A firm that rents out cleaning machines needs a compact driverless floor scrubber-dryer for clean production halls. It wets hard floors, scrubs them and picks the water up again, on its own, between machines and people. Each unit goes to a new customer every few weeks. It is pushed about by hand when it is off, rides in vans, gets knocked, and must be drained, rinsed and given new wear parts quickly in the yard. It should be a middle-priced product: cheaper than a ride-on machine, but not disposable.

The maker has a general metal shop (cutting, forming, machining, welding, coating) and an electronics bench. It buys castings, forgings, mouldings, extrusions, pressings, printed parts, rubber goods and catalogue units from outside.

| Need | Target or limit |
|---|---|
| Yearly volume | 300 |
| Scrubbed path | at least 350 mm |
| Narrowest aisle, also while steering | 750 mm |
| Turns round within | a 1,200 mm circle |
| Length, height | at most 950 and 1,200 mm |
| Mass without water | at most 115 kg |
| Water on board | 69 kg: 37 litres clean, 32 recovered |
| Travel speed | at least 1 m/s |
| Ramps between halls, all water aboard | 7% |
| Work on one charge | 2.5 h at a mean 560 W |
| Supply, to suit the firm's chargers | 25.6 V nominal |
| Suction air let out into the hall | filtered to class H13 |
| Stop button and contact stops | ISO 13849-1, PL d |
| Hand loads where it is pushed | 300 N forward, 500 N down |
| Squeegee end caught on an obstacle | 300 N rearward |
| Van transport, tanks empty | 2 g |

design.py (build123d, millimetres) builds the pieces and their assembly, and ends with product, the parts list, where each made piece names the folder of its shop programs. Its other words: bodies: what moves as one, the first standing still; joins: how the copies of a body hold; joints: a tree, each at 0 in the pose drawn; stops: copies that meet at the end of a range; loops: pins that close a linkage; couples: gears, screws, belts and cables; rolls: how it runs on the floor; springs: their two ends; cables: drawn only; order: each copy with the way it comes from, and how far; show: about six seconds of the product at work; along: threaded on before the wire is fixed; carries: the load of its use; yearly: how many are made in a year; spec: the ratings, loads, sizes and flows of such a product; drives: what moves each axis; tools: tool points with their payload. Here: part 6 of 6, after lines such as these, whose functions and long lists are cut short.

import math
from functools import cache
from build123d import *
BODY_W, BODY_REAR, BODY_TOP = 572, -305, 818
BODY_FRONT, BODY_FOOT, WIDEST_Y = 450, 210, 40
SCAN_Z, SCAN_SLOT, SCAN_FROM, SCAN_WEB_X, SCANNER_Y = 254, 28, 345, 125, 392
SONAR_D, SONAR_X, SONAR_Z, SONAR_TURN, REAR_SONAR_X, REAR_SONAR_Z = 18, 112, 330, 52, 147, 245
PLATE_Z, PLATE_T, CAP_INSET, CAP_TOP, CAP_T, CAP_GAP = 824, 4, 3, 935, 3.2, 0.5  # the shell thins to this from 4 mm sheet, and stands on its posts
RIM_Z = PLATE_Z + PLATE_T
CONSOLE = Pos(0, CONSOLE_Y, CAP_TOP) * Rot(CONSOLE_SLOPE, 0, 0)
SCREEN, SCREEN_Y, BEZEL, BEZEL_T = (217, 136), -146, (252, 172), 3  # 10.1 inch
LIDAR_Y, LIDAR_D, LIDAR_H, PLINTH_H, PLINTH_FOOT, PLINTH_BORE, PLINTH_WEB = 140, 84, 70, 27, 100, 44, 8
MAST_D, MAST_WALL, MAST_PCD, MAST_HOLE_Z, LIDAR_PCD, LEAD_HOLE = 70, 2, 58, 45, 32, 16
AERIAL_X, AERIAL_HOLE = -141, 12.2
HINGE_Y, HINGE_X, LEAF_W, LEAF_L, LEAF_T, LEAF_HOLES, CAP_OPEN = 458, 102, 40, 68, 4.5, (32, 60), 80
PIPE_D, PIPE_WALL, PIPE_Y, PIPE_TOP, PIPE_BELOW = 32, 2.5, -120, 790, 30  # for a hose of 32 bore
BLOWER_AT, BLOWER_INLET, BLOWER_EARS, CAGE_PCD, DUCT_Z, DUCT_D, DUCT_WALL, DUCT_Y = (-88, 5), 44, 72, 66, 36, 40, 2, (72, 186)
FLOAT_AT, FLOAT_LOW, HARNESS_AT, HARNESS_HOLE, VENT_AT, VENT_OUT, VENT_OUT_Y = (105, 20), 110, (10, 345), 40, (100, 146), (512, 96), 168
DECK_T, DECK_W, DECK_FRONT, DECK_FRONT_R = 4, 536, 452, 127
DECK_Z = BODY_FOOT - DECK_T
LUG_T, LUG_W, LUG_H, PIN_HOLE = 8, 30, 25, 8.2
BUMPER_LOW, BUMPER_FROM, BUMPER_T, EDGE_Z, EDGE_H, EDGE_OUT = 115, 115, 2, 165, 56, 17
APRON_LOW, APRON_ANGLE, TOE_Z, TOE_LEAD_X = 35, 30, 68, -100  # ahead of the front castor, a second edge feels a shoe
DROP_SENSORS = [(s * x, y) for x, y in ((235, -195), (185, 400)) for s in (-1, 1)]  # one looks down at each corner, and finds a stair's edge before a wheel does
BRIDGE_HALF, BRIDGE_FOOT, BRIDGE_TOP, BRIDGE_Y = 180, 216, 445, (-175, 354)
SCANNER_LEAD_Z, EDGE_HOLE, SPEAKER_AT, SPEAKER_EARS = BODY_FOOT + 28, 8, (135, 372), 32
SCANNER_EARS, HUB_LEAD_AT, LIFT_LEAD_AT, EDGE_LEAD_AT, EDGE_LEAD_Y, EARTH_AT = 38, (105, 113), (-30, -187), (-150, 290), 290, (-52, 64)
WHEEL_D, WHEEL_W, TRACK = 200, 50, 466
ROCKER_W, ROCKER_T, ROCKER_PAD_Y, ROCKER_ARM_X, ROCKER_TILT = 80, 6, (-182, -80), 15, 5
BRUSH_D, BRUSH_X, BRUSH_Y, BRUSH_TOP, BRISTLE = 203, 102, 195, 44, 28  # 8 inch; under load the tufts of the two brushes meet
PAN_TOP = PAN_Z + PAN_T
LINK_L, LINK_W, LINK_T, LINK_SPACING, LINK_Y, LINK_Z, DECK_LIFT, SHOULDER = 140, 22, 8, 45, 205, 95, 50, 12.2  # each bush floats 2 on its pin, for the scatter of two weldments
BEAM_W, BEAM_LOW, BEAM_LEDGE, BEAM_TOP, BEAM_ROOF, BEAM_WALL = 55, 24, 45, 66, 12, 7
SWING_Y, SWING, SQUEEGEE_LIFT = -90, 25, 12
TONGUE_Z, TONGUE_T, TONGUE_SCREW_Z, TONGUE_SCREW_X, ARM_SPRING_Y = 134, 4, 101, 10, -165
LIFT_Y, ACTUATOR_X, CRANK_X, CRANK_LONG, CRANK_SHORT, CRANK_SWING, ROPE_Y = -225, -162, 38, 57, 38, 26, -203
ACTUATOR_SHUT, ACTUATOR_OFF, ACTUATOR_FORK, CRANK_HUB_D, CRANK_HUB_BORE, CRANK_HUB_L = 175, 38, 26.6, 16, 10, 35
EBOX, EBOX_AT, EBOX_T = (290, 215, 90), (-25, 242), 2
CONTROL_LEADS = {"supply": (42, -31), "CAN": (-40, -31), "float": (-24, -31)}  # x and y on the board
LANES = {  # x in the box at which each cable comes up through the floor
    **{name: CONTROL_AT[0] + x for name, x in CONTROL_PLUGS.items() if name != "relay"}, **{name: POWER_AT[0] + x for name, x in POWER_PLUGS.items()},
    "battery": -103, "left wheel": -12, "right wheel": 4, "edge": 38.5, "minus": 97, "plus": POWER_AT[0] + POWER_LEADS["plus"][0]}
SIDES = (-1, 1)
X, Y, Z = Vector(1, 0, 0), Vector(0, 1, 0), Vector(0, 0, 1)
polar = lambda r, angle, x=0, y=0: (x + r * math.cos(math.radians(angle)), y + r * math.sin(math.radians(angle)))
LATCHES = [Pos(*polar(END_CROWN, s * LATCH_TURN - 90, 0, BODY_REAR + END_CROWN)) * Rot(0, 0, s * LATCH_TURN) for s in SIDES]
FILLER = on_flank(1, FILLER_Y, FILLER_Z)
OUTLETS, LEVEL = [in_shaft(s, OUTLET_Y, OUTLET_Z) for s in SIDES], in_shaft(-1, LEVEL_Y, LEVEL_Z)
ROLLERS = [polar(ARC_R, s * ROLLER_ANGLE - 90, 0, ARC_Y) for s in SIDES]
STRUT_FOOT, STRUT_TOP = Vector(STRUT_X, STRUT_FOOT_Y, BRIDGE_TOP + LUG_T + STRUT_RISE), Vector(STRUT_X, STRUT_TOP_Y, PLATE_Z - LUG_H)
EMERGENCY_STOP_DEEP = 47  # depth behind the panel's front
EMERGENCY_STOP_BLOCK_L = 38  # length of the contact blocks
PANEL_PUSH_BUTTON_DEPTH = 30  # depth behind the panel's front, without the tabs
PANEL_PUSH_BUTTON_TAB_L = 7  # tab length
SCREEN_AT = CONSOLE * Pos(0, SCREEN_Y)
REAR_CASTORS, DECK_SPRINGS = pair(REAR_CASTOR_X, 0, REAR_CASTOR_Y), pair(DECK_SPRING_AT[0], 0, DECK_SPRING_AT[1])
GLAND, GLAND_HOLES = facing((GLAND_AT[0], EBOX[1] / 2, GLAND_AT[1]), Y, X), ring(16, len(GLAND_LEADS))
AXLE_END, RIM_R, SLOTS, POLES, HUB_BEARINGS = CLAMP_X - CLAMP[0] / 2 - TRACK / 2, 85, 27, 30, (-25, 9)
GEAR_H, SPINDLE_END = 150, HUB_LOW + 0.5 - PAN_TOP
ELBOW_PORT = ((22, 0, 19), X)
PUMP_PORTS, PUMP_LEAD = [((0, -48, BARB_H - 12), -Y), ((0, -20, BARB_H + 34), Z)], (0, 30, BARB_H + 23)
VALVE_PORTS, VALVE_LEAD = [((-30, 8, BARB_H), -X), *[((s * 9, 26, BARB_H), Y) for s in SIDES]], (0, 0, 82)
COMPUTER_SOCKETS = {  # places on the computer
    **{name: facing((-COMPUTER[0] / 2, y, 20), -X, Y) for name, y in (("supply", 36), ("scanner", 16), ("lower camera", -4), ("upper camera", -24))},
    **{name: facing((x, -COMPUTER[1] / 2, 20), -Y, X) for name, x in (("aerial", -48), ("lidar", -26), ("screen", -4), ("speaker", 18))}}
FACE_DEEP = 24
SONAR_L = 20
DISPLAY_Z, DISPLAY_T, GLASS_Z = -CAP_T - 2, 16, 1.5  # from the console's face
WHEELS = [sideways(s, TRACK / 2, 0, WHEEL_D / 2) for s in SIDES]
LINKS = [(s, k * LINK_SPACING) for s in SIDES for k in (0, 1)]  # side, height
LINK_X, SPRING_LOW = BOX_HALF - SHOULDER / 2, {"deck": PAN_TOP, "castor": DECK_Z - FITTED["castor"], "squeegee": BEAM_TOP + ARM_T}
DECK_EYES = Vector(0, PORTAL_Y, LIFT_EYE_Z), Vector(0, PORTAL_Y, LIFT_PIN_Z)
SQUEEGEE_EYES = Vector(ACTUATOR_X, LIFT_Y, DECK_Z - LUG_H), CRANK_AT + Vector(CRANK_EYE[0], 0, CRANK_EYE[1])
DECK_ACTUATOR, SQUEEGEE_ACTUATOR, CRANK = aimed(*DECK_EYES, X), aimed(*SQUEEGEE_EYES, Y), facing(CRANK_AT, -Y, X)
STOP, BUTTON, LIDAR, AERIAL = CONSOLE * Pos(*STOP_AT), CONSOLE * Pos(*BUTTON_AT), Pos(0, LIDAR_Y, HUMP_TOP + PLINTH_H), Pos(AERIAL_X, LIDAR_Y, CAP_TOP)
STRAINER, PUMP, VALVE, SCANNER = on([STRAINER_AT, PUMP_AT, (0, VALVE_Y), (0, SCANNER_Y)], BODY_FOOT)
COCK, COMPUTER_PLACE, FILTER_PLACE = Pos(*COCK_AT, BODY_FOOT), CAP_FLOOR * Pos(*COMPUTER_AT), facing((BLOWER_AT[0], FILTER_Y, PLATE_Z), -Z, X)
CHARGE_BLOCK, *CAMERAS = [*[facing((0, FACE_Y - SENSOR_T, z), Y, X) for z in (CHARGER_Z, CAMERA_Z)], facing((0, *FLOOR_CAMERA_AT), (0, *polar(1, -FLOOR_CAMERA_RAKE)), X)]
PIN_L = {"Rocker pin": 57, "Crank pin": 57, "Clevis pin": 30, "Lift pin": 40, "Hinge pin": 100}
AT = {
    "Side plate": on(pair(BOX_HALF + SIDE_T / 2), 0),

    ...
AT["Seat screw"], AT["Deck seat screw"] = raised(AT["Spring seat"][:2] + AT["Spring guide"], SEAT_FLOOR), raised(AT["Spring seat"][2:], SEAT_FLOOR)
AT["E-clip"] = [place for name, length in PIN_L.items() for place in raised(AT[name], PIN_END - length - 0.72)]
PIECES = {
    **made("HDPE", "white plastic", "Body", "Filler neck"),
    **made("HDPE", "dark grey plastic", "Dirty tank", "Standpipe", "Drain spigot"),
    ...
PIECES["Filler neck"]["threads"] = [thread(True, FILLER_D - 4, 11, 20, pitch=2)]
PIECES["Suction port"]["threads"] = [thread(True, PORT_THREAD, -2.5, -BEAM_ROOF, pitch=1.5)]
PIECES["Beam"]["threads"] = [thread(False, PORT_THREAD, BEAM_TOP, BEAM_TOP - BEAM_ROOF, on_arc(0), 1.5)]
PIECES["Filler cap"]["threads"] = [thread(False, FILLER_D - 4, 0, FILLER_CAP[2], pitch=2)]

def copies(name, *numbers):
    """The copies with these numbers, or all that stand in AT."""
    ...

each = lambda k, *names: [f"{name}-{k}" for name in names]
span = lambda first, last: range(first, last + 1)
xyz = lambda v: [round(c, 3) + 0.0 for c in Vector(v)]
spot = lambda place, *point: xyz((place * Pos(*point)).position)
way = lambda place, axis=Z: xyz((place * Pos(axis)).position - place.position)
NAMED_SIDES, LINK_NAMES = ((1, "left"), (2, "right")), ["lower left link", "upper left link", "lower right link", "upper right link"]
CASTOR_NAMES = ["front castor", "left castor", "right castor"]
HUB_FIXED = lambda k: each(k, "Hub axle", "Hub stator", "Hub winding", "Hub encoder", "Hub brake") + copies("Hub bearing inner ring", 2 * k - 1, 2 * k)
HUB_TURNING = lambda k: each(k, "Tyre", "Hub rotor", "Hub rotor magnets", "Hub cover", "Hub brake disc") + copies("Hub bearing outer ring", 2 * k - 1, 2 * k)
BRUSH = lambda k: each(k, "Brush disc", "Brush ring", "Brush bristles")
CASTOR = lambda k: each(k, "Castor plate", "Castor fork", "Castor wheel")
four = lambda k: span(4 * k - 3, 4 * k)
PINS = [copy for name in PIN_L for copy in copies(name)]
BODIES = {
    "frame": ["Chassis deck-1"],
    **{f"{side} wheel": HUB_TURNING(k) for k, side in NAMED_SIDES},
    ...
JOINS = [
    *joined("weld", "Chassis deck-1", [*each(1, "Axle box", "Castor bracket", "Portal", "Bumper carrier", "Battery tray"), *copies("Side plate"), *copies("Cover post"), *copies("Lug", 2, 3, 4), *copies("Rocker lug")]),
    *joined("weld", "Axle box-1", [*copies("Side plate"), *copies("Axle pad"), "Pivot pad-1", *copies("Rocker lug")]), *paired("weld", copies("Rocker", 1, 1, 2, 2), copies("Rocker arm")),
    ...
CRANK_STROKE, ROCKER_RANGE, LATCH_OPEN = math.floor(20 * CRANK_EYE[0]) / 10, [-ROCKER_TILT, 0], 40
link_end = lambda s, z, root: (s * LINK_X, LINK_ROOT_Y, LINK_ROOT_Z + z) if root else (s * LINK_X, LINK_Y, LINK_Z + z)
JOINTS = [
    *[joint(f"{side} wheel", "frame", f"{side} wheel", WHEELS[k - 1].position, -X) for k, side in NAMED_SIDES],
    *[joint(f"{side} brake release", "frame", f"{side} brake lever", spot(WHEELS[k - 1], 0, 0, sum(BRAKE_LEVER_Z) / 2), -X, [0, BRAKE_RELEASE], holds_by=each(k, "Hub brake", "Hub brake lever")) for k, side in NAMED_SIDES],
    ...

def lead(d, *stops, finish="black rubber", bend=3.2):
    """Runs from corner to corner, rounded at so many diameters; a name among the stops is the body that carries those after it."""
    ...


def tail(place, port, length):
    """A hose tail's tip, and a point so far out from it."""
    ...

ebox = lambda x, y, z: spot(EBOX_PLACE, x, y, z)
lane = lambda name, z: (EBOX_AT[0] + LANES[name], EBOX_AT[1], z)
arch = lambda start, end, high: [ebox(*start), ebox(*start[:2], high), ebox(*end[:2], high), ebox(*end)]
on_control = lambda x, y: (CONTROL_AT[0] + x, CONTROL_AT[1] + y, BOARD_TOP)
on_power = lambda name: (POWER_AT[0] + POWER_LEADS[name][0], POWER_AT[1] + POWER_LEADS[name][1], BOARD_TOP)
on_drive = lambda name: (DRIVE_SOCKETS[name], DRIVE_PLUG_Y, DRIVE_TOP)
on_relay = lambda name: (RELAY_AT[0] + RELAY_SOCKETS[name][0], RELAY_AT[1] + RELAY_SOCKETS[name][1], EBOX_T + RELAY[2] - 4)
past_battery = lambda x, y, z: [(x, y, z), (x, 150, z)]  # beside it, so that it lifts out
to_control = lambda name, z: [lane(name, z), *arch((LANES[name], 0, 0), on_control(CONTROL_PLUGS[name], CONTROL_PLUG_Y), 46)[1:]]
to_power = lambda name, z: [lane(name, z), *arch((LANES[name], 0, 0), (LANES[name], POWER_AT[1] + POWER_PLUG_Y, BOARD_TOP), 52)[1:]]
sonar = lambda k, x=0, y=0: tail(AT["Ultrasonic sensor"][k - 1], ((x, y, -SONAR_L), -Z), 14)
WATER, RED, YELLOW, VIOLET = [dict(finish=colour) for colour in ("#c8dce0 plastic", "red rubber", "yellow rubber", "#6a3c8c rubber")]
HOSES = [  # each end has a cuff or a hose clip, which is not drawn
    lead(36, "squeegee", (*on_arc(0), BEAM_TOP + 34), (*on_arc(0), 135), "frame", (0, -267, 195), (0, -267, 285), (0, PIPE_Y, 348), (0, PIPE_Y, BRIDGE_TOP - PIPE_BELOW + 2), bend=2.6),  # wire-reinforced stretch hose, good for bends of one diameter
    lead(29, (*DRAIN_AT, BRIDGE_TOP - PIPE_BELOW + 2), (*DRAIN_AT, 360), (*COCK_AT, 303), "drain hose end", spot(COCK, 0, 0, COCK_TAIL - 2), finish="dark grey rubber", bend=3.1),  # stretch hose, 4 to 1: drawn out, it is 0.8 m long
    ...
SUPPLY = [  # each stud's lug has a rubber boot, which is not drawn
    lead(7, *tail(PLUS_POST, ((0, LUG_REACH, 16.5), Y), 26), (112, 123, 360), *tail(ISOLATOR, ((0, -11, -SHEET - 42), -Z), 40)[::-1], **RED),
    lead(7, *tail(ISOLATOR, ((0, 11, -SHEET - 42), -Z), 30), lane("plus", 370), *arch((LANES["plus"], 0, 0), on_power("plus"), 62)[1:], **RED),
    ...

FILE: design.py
CHASSIS_LEADS = [
    *[lead(7, spot(WHEELS[k - 1], 0, 0, AXLE_END + 2), *[(s * x, y, z) for x, y, z in ((86, 0, WHEEL_D / 2), (86, 58, WHEEL_D / 2), (86, 58, 183), (*HUB_LEAD_AT, 183), (*HUB_LEAD_AT, 362))],
           lane(f"{side} wheel", 390), *arch((LANES[f"{side} wheel"], 0, 0), on_drive(f"{side} wheel"), 54)[1:]) for (k, side), s in zip(NAMED_SIDES, SIDES)],
    *[lead(7, "brush deck", (s * BRUSH_X, BRUSH_Y, PAN_TOP + GEAR_H), (s * BRUSH_X, BRUSH_Y, PAN_TOP + GEAR_H + 26), "frame", (s * BRUSH_X, 275, 270), (s * 70, 275, 330), *to_power(f"{side} brush", 375)) for (k, side), s in zip(NAMED_SIDES, SIDES)],
    lead(5, "deck actuator", *tail(DECK_ACTUATOR, ((ACTUATOR_OFF, 0, 113), Z), 44), "frame", (0, 271, 173), (0, 271, 350), *to_control("deck", 395)),
    lead(5, "squeegee actuator", spot(SQUEEGEE_ACTUATOR, 0, ACTUATOR_OFF, 113), "frame", (*LIFT_LEAD_AT, DECK_Z - LUG_H), (*LIFT_LEAD_AT, 228), (lane("squeegee", 0)[0], -110, 260), (lane("squeegee", 0)[0], -110, 390), *past_battery(-148, -110, 390), *to_control("squeegee", 390)),
    lead(4, *tail(PUMP, (PUMP_LEAD, Z), 110), *past_battery(-157, -96, 373), *to_control("pump", 373)),
    lead(4, *tail(VALVE, (VALVE_LEAD, Z), 76), *to_control("valve", 400)),
    lead(3, *tail(LEVEL, ((0, 0, 13), Z), 50), *to_control("level", 300)),
    lead(4, (-DECK_W / 2 - BUMPER_T, EDGE_LEAD_Y, EDGE_Z), (*EDGE_LEAD_AT, EDGE_Z), (*EDGE_LEAD_AT, 320), (-100, 290, 405), lane("edge", 405), *arch((LANES["edge"], 0, 0), on_relay("edge"), 66)[1:], **YELLOW),
    lead(4, *[(TOE_LEAD_X, DECK_FRONT + y, z) for y, z in ((BUMPER_T, TOE_Z), (-18, TOE_Z), (-18, EDGE_Z), (BUMPER_T, EDGE_Z))], **YELLOW),
    *[lead(3, (x, y, DECK_Z + SONAR_L), (x, y, 260), (s * 151, y, 260), *sonar(k, 4, 4)[::-1]) for k, s, (x, y) in zip((1, 2), SIDES, DROP_SENSORS[:2])],
    *[lead(3, (x, y, DECK_Z + SONAR_L), (x, y, 238), (x, 330, 238), (x, 330, SONAR_Z - 4), *sonar(k, -4, -4)[::-1]) for k, (x, y) in zip((5, 6), DROP_SENSORS[2:])],
    lead(3, *sonar(2), (REAR_SONAR_X, -259, 340), (-REAR_SONAR_X + 4, -259, 340), *sonar(1, 0, 0)[::-1]),
    lead(3, *sonar(1, 4), (-146, -259, 355), *past_battery(-168, -200, 400), *to_control("rear sonar", 400)),
    *[lead(3, *sonar(corner), (s * 150, 385, SONAR_Z), *sonar(middle)[::-1]) for s, corner, middle in ((-1, 5, 3), (1, 6, 4))],
    lead(3, *sonar(4, 4), (SONAR_X, 406, 298), (-SONAR_X, 406, 298), *sonar(3, 4)[::-1]),
    lead(3, *sonar(5, 4, 4), (-150, 364, 345), (lane("front sonar", 0)[0], 300, 385), *to_control("front sonar", 385)),
    lead(7, *tail(CHARGE_BLOCK, ((0, 0, -FACE_DEEP), -Z), 70), *to_power("charger", 385))]


def into_cap(k, start):
    """The slack loop in the dry shaft, and the way up through the cap's grommet."""
    x, y = polar(10.5 if k < 8 else 0, 45 * k, *HARNESS_AT)
    return [(start[0], start[1], 575), (x, 150 + 4 * k, 640), (x, 150 + 4 * k, 715), "cap", (x, y, 780), (x, y, 868 + 5 * k)]


def from_box(k, end, high=0):
    """Out through the gland in the box's front wall, and up."""
    x, _, z = spot(GLAND, *GLAND_HOLES[k], 0)
    out = ebox(x, EBOX[1] / 2 + 28, z)
    return [ebox(*end), ebox(*end[:2], high or z), *([ebox(x, 62, high), ebox(x, 84, z)] if high else [ebox(x, 20, z)]), out, *into_cap(k, out)]


def to_computer(name, z):
    start, out = tail(COMPUTER_PLACE * COMPUTER_SOCKETS[name], ((0, 0, -4), Z), 26)
    return [(*out[:2], z), out, start]


from_computer = lambda name, z: to_computer(name, z)[::-1]
FRONT_GAP = BRIDGE_Y[1] + 8  # between the bridge and the shaft's wall

CAP_LEADS = [
    lead(3, *from_box(0, on_control(*CONTROL_LEADS["float"])), (156, 330, 868), (156, FLOAT_AT[1], 868), (*FLOAT_AT, 868), (*FLOAT_AT, PLATE_Z + 14)),
    lead(4, *from_box(1, on_power("button")), (162, 336, 873), (162, -10, 873), (190, -50, 873), *tail(BUTTON, ((0, 0, -PANEL_PUSH_BUTTON_DEPTH - PANEL_PUSH_BUTTON_TAB_L), -Z), 18)[::-1]),
    lead(5, *from_box(2, on_relay("stop"), 72), (-100, 340, 878), (-167, 320, 878), (-167, -10, 878), (-190, -50, 878), *tail(STOP, ((0, EMERGENCY_STOP_BLOCK_L / 2, 8 - EMERGENCY_STOP_DEEP), Y), 25)[::-1], **YELLOW),
    lead(6, *from_box(3, on_power("computer")), *to_computer("supply", 887)),
    lead(7, *from_box(4, on_power("blower")), (-10, 310, 905), (-50, 270, 905), (-50, 43, 905), (*polar(38, 45, *BLOWER_AT), 905)),
    lead(5, *tail(SCANNER, ((0, -30, SCANNER_LEAD_Z - BODY_FOOT), -Y), 58), (-40, 304, 330), (-30, FRONT_GAP, 385), *into_cap(5, (-30, FRONT_GAP)), *to_computer("scanner", 893), finish="#2858a0 rubber"),
    *[lead(4, *tail(place, ((x, 0, -FACE_DEEP), -Z), reach), *into_cap(k, (x, FRONT_GAP)), *to_computer(name, 868 + 5 * k))
      for k, x, place, reach, name in ((6, 15, CAMERAS[0], 47, "lower camera"), (7, 28, CAMERAS[1], 48, "upper camera"))],
    lead(3, "cap", *from_computer("aerial", 905), (-100, 183, 905), (AERIAL_X, LIDAR_Y, 905), spot(AERIAL, 0, 0, -12)),
    lead(5, "cap", *from_computer("lidar", RIM_Z + MAST_HOLE_Z)[:2], (85, LIDAR_Y, RIM_Z + MAST_HOLE_Z), (0, LIDAR_Y, RIM_Z + MAST_HOLE_Z), spot(LIDAR, 0, 0, 5)),
    lead(6, "cap", *from_computer("screen", 0)[:2], (75, 90, RIM_Z + 20), *tail(SCREEN_AT, ((60, BEZEL[1] / 2 - 2, DISPLAY_Z - DISPLAY_T / 2), Y), 40)[::-1]),
    lead(3, (*SPEAKER_AT, BODY_FOOT + 22), (*SPEAKER_AT, SCAN_Z - 10), (100, 304, SCAN_Z - 10), (45, 304, 330), (42, FRONT_GAP, 385), *into_cap(8, (42, FRONT_GAP)), *to_computer("speaker", 908))]


# ---- Order of assembly

def put(names, source, travel=60):
    return {"put": [names] if isinstance(names, str) else names, "from": xyz(source), "travel": travel}


def routed(names, *moves):
    return {"put": names, "path": [xyz(move) for move in moves]}


def drive(name, *numbers, travel=40, out=Z):
    """Brings each copy in along its own axis; those that come the same way share a step."""
    steps = {}
    for k in numbers or span(1, len(AT[name])):
        steps.setdefault(tuple(way(AT[name][k - 1], out)), []).append(f"{name}-{k}")
    return [put(names, source, travel) for source, names in steps.items()]


def group(name, steps, source, travel):
    return [{"group": name, "steps": steps}, put(f"@{name}", source, travel)]


first = lambda *names: {"put": list(names)}
pinned = lambda name, k: drive(name, k, travel=PIN_L[name] + 2) + drive("E-clip", PINS.index(f"{name}-{k}") + 1, travel=24, out=-X)
seated = lambda k, name="Spring seat", screw=0: drive(name, k) + drive("Seat screw", k + screw)
castor_nuts = lambda k: [routed(copies("Castor nut", 4 * k - 2 + s, 4 * k - 1 + s), -Z * 12, X * s * 80) for s in SIDES]
cover = lambda name, source, *sonars: group(name.lower(), [first(f"{name}-1"), *drive("Ultrasonic sensor", *sonars), *drive("Ultrasonic nut", *sonars, travel=20, out=-Z)], source, 160)
CONSOLE_UP, FILLER_OUT = Vector(way(CONSOLE)), way(FILLER)

CHASSIS = [
    first("Chassis deck-1"), put("Axle box-1", -Z), put("Castor bracket-1", -Z), put(copies("Side plate"), -Z, 120), put([*copies("Axle pad"), "Pivot pad-1"], -Z), put("Bumper carrier-1", Y, 340),
    put(["Portal-1", "Battery tray-1", *copies("Lug", 3, 4)], Z), put("Lug-1", Y), put(["Lug-2", *copies("Rocker lug")], -Z, 160),
    *[step for k in (1, 2) for step in group(f"cover post {k}", [first(f"Cover post-{k}"), *drive("Cover nut", 2 * k - 1, 2 * k)], Z, 60)],
    put([*copies("Deck grommet", *four(1)), "Exhaust grommet-1", "Drain holder-1"], Z), put("Notch trim-1", -Y, 60), put("Safety edge-1", Y, 360), put("Toe edge-1", Y), put("Earth strap-1", -Z), put("Earth screw-1", -Z),
    *drive("Drop sensor"), *drive("Drop sensor nut")]

BRUSH_DECK_STEPS = [
    first("Brush plate-1"), put("Brush rim-1", -Z), put(copies("Lift lug") + copies("Link cheek"), Z), put("Skirt-1", -Z), put("Skirt strap-1", -Z), *drive("Skirt screw"), *drive("Skirt nut", travel=20),
    *drive("Nozzle"), *drive("Spring seat", 3, 4), *drive("Deck seat screw"), put(["Deck actuator-1", "Deck actuator rod-1"], Z), *pinned("Lift pin", 1),
    *[put(each(k, "Brush motor", "Brush motor shaft"), Z) for k in (1, 2)], *drive("Motor screw", travel=60),
    *[step for k in (1, 2) for step in group(f"hub {k}", [first(f"Brush hub-{k}"), put(copies("Hub magnet", *span(3 * k - 2, 3 * k)), -Z, 20)], -Z, 60)], *drive("Hub washer"), *drive("Hub screw"),
    *[step for k, name in enumerate(LINK_NAMES, 1) for step in group(name, [first(f"Link-{k}"), *drive("Link bush", 2 * k - 1, 2 * k)], X * LINKS[k - 1][0], 60)], *drive("Link pin", *four(2), travel=60),
    *[routed(copies("Link nut", 5 + k, 6 + k), X * -s * 10, Y * 140) for k, s in ((0, -1), (2, 1))]]

LIFTING_GEAR = [
    *[step for k in four(1) for step in seated(k, "Spring guide", 2)], put(copies("Deck spring", 1, 2) + copies("Castor spring", 1, 2), -Z, 120),
    *group("brush deck", BRUSH_DECK_STEPS, -Z, 340),
    *[routed(copies("Link pin", 1 + k, 2 + k), X * -s * 104, -Z * 200) for k, s in ((0, -1), (2, 1))], *drive("Link nut", *four(1), travel=120), *pinned("Clevis pin", 1)]

SQUEEGEE_MOUNT = [
    *group("crank", [first("Crank-1"), put("Crank hub-1", Y), *drive("Crank bush", travel=20), *group("rope pin", [first("Rope pin-1"), put("Rope eye-1", -Y, 40), put("Rope spacer-1", -Y, 40)], Y, 20), put("Jam nut-1", -Y)], Z, 100), *pinned("Crank pin", 1),
    put(["Squeegee actuator-1", "Squeegee actuator rod-1"], -Z, 100), *pinned("Clevis pin", 2), *pinned("Clevis pin", 3),
    *drive("Swing stop"), put(copies("Swing stop pin", 1, 2), -Z),
    *group("swing arm", [
        first("Knuckle-1"), *drive("Swing bush"), *drive("Arm bush"), put("Spring tongue-1", -Y), *drive("Tongue screw"), *seated(2), put("Squeegee spring-1", -Z, 80),
        *group("arm", [first("Squeegee arm-1"), put(copies("Arm cheek"), Z), *seated(1), put("Rope terminal-1", Z)], -Z, 80), put("Arm pin-1", X, 80), put("Arm washer-1", -X), put("Arm nut-1", -X)], -Z, 140),
    put("Swing pin-1", -Z, 90), routed(["Swing nut-1"], Z * 40, -Y * 220)]

RUNNING_GEAR = [
    put(CASTOR(1), -Z), put(copies("Castor bolt", *four(1)), Z, 130), *castor_nuts(1),
    *[step for k, side in NAMED_SIDES for step in group(f"{side} rocker", [
        first(f"Rocker-{k}"), put(copies("Rocker arm", 2 * k - 1, 2 * k), Z), *seated(k + 4, "Spring guide", 2), put(CASTOR(k + 1), -Z), *drive("Rocker bolt", *four(k), travel=60), *castor_nuts(k + 1)], -Z, 160)],
    *pinned("Rocker pin", 1), *pinned("Rocker pin", 2),
    *[put([*HUB_FIXED(k), *HUB_TURNING(k), f"Hub brake lever-{k}"], -Z, 200) for k in (1, 2)], put(copies("Axle clamp"), -Z, 120), *drive("Axle bolt", travel=120)]

ON_THE_DECK = [
    put(each(1, "Strainer", "Pump", "Water valve", "Scanner", "Speaker"), Z, 140), *drive("Unit screw", travel=140), put(each(1, "Drain cock", "Drain cock lever"), -Z, 48),
    put("Battery mat-1", Z, 140), put("Battery-1", Z, 200), put(copies("Battery strap"), Z, 220), *drive("Strap screw", travel=220),
    put("Main fuse-1", Z), put(["Plus lug-1", "Minus lug-1"], Z), put("Fuse bush-1", Z), put(["Plus bolt-1", "Minus bolt-1"], Z), *drive("Terminal boot"),
    *group("sensors", [first("Sensor bracket-1"), put(copies("Camera wedge"), -Y), *drive("Cover nut", *four(2)), put("Deck grommet-5", -Y), *[put(f"Depth camera-{k}", way(place, -Z)) for k, place in enumerate(CAMERAS, 1)],
                        put(["Charge block-1", *copies("Charge pad")], -Y), *drive("Camera screw")], Z, 240), *drive("Bracket screw", travel=260),
    *group("bridge", [
        first("Bridge-1"), put("Strut lug-1", Z), *drive("Gas spring stud", 1), *drive("Box nut", *span(5, len(AT["Box nut"]))), put("Isolator-1", -Z), put("Isolator nut-1", Z), put("Isolator key-1", Z),
        *group("electronics box", [first("Electronics box-1"), put(copies("Standoff"), -Z), *drive("Box nut", *four(1))], Z, 60),
        put(each(1, "Wheel drive", "Safety relay", "Contactor", "Cable entry"), Z, 120), *drive("Floor screw", travel=120), *drive("Strip screw", travel=120),
        put(each(1, "Control board", "Power board"), Z, 120), *drive("Board screw", travel=120), put("Box gland-1", Y)], Z, 320),
    *drive("Bridge screw", travel=340),
    *group("lid", [first("Electronics lid-1"), put("Lid gasket-1", -Z)], Z, 120), *drive("Lid screw"),  # once all leads are plugged in
    *group("exhaust", [first("Exhaust pipe-1"), put("Pipe ear-1", Y), put("Exhaust funnel-1", Z), put("Funnel gasket-1", Z)], Z, 420), *drive("Pipe screw")]

TANKS = [
    *group("body", [
        first("Body-1"), *drive("Foot insert"), *drive("Small insert"), put("Filler neck-1", FILLER_OUT), put("Filler cap-1", FILLER_OUT),
        *drive("Tank grommet"), *drive("Drain plug"), *drive("Tie cap"), *drive("Outlet elbow"), put("Level sensor-1", way(LEVEL)), put(copies("Hinge leaf", 1, 2), Y), *drive("Latch keeper"), *drive("Insert screw")], Z, 400),
    *drive("Body washer", travel=210), *drive("Body bolt", travel=210),
    *group("dirty tank", [first("Dirty tank-1"), put("Standpipe-1", Z, 420), put("Drain spigot-1", -Z), put("Basket-1", Z, 140)], Z, 440)]

CAP_SHELL = [
    first("Cap shell-1"), put(copies("Cap post"), -Z, 120), put("Screen gasket-1", -CONSOLE_UP), put(each(1, "Display", "Display glass"), -CONSOLE_UP), put("Bezel-1", CONSOLE_UP), *drive("Screen screw"),
    put(each(1, "Stop button body", "Stop button head"), CONSOLE_UP), put("Stop button nut-1", -CONSOLE_UP), put("Stop button contacts-1", -CONSOLE_UP),
    put(each(1, "Start button body", "Start button"), CONSOLE_UP), put("Start button nut-1", -CONSOLE_UP), put(each(1, "Aerial foot", "Aerial"), Z), put("Aerial nut-1", -Z, 120)]

CAP = [
    {"group": "cap", "steps": [
        first("Cap plate-1"), put(copies("Cap rib"), Z), put(copies("Ear doubler"), -Z), put("Handle-1", -Y), *drive("Handle plug", travel=10), put("Strut lug-2", -Z), *drive("Gas spring stud", 2), put(each(1, "Tank gasket", "Deflector"), -Z), put("Deflector screw-1", -Z), put(each(1, "Blower gasket", "Harness grommet"), Z),
        put(copies("Hinge leaf", 3, 4), -Z), *drive("Leaf screw"), *drive("Leaf nut"), *[put(each(k, "Blower mount stud", "Blower mount", "Blower mount nut"), Z) for k in (1, 2, 3)],
        *group("suction unit", [first("Blower-1"), put("Duct-1", Y), put("Duct clip-1", Y, 140), put("Duct clip-2", Y), put("Exhaust hood-1", Y)], Z, 60), *drive("Blower screw", travel=100),
        put(each(1, "Computer", "Mast"), Z), put("Mast grommet-1", X, 20), put(each(1, "Float cage", "Float ball"), -Z), put(each(1, "Exhaust filter", "Exhaust filter pleats"), -Z),
        *drive("Cap screw", travel=100), put("Float switch-1", -Z), put("Float switch nut-1", Z),
        *group("cap shell", CAP_SHELL, Z, 140), *drive("Post screw"),
        *group("turret", [first("Plinth-1"), *drive("Lidar dowel"), put(each(1, "Lidar base", "Lidar window", "Lidar top"), Z), *drive("Lidar screw", travel=60)], Z, 60), *drive("Mast screw", travel=160),
        put(each(1, "Gas spring tube", "Gas spring rod"), X, 20)]},
    put("@cap", Z, 440),  # it goes on standing open, with the gas spring at full length, whose foot snaps onto the bridge's ball
    put(copies("Hinge spacer"), Y), *pinned("Hinge pin", 1), *pinned("Hinge pin", 2),
    *[routed(each(k, "Latch hanger", "Latch lever"), -Z * 24, Vector(way(LATCHES[k - 1], -Y)) * 100) for k in (1, 2)], *drive("Latch screw", travel=20)]

SQUEEGEE = [
    first("Beam-1"), put("Suction port-1", Z), put(copies("Channel stop"), -Z), put("Rear blade-1", -Y), put("Rear strap-1", -Y), put("Front blade-1", Y), put("Front strap-1", Y), *drive("Blade screw"),
    *drive("Roller"), put(copies("Roller pin", 1, 2), Z), *[step for k, side in NAMED_SIDES for step in group(f"{side} fork", [first(f"Fork bar-{k}"), put(f"Wheel fork-{k}", -Z)], Z, 80)], *drive("Fork screw"),
    *[step for k, side in NAMED_SIDES for step in group(f"{side} trailing wheel", [first(f"Trailing wheel-{k}"), *drive("Wheel sleeve", k)], -Z, 60)], *drive("Wheel washer"), *drive("Wheel bolt", travel=60), *drive("Wheel nut")]

ORDER = [
    *CHASSIS, *LIFTING_GEAR, *SQUEEGEE_MOUNT, *RUNNING_GEAR, *ON_THE_DECK, *TANKS, *CAP,
    *cover("Front panel", Y, 3, 4, 5, 6), *cover("Rear cover", -Y, 1, 2), *drive("Cover screw"),
    *group("squeegee", SQUEEGEE, -Y, 160), *drive("Knob washer", travel=20), *[put(each(k, "Star knob", "Star knob stud"), Z, 30) for k in (1, 2)], *[put(BRUSH(k), -Z) for k in (1, 2)]]


product = {
    "name": "Compact autonomous floor scrubber-dryer",
    "yearly": 300,
    "pieces": PIECES,
    "bodies": BODIES,
    "joins": JOINS,
    "joints": JOINTS,
    "stops": [
        *[{"joint": "squeegee swing", "at": s * SWING, "between": ["Knuckle-1", f"Swing stop-{k}"]} for k, s in ((1, 1), (2, -1))],
        *[{"joint": f"{side} rocker", "at": 0, "between": [f"Rocker arm-{2 * k}", "Axle box-1"]} for k, side in NAMED_SIDES],
        *[{"joint": f"{side} rocker", "at": -ROCKER_TILT, "between": copies("Spring guide", k + 4, k)} for k, side in NAMED_SIDES],
        {"joint": "cap", "at": CAP_OPEN, "between": ["Cap plate-1", "Hinge leaf-1"]}],
    "loops": [
        *[{"between": [name, "brush deck"], "at": xyz(link_end(s, z, False)), "axis": xyz(X)} for name, (s, z) in zip(LINK_NAMES[1:], LINKS[1:])],
        {"between": ["deck actuator rod", "brush deck"], "at": xyz(DECK_EYES[1]), "axis": xyz(X)},
        {"between": ["squeegee actuator rod", "crank"], "at": xyz(SQUEEGEE_EYES[1]), "axis": xyz(Y)},
        {"between": ["gas spring tube", "cap"], "at": xyz(STRUT_TOP), "axis": xyz(X)}],
    "couples": [{"follows": "squeegee arm", "drive": "crank", "ratio": SQUEEGEE_LIFT / (2 * CRANK_SWING), "cable": True}],  # the crank's first 23 degrees only take up the rope's slack
    "springs": [
        *[{"copy": f"Deck spring-{k}", "from": ["brush deck", [*point, PAN_TOP]], "to": ["frame", [*point, DECK_Z]]} for k, point in enumerate(DECK_SPRINGS, 1)],
        {"copy": "Squeegee spring-1", "from": ["squeegee", [0, ARM_SPRING_Y, SPRING_LOW["squeegee"]]], "to": ["knuckle", [0, ARM_SPRING_Y, TONGUE_Z]]},
        *[{"copy": f"Castor spring-{k}", "from": [f"{side} rocker", [*REAR_CASTORS[k - 1], SPRING_LOW["castor"]]], "to": ["frame", [*REAR_CASTORS[k - 1], DECK_Z]]} for k, side in NAMED_SIDES]],
    "rolls": {"along": xyz(Y), "wheels": [  # the trailing wheels roll too, once the blades have folded
        *[[f"{side} wheel", f"Tyre-{k}"] for k, side in NAMED_SIDES], *[[f"{name} wheel", f"Castor wheel-{k}"] for k, name in enumerate(CASTOR_NAMES, 1)]]},
    "drives": [
        *[{"joint": f"{side} wheel", "by": each(k, "Hub stator", "Hub rotor magnets"), "rated": 11, "peak": 15, "speed": 690, "brake": True} for k, side in NAMED_SIDES],
        *[{"joint": f"{side} brush", "by": each(k, "Brush motor", "Brush motor shaft"), "rated": 6, "peak": 10, "speed": 1200} for k, side in NAMED_SIDES],
        *[{"joint": f"{name.lower()} lift", "by": each(1, f"{name} actuator", f"{name} actuator rod"), "rated": 500, "peak": 600, "speed": 12, "brake": True} for name in ("Deck", "Squeegee")]],  # no brake, but a screw that locks itself
    "tools": [{"on": "Body-1", "at": [0, 0, (BRIDGE_TOP + BODY_TOP) / 2], "payload_kg": 69}],  # the water in both tanks: 37 and 32 litres
    "carries": [{"on": ["Body-1"], "newtons": 365}, {"on": ["Dirty tank-1"], "newtons": 320}],
    # Rails: 25.6 V from the battery, through its 60 A fuse and the isolator, always on; the same behind the contactor, 20 A at work and 54 A for seconds; the same behind the start button, 5 A; from this, 12 V 5 A on the power board, and 12, 5 and 3.3 V (1 A each) on the control board.
    # Behind the contactor: the wheel drive (two hub motors, 15 A each at peak; brake and encoder in the same lead), two brush motors (6 A each) and the blower (12 A), which have their own drivers; each has a fuse on the power board.
    # The safety relay, on the start button's rail, watches both contacts of the stop button and the two safety edges (in series, 8.2 kohm at their end). It breaks the contactor's coil and the wheel drive's torque-off input, without any program, and stays out if the mirror contact finds the contactor welded. The control board has a further switch in the coil.
    # Control board: both actuators (2 A each, H-bridges), pump and valve (low-side switches), level sensor, float switch, the safety relay's status, and ultrasonic and drop sensors (RS-485); CAN to the wheel drive, the battery and the computer.
    # Computer, on 12 V: lidar and scanner (Ethernet), cameras (USB), screen, speaker and aerial. The charge contacts feed the battery through a 25 A fuse and a transistor that acts as a diode; the battery reports charge, current and temperature, and ends a charge itself.
    "cables": HOSES + SUPPLY + CHASSIS_LEADS + CAP_LEADS,
    "order": ORDER,
    "show": [
        {"move": {"roll": 350, "left brush": -1080, "right brush": 1080, "squeegee swing": 14}, "seconds": 1.3, "steady": True},
        {"move": {"roll": 700, "left brush": -2160, "right brush": 2160, "squeegee swing": -14}, "seconds": 1.3, "steady": True},
        {"move": {"roll": 850, "left brush": -2520, "right brush": 2520, "squeegee swing": 0}, "seconds": 0.7},
        {"move": {"deck lift": DECK_LIFT, "squeegee lift": CRANK_STROKE}, "seconds": 1.2},
        {"move": {"left latch": LATCH_OPEN, "right latch": LATCH_OPEN}, "seconds": 0.4},
        {"move": {"cap": CAP_OPEN}, "seconds": 1.5}],
    "spec": {"grams": 95000, "size": [839, 656, 1047], "volts": 25.6, "watts": 560, "run_hours": 2.5, "loads": [
        {"on": "Handle-1", "newtons": 300, "way": xyz(Y)}, {"on": "Handle-1", "newtons": 500, "way": xyz(-Z)}, {"on": "Beam-1", "newtons": 300, "way": xyz(-Y), "at": [*ROLLERS[1], BEAM_TOP]}], "flows": [
        {"of": "water", "bar": 0.06, "in": spot(FILLER, 0, 0, 10), "out": spot(OUTLETS[0], 18, 0, ELBOW_PORT[0][2]), "bore": 3},
        {"of": "air", "bar": 0.15, "in": [0, PIPE_Y, BRIDGE_TOP - PIPE_BELOW + 5], "out": [*BLOWER_AT, RIM_Z + 12], "bore": 20}]},
}
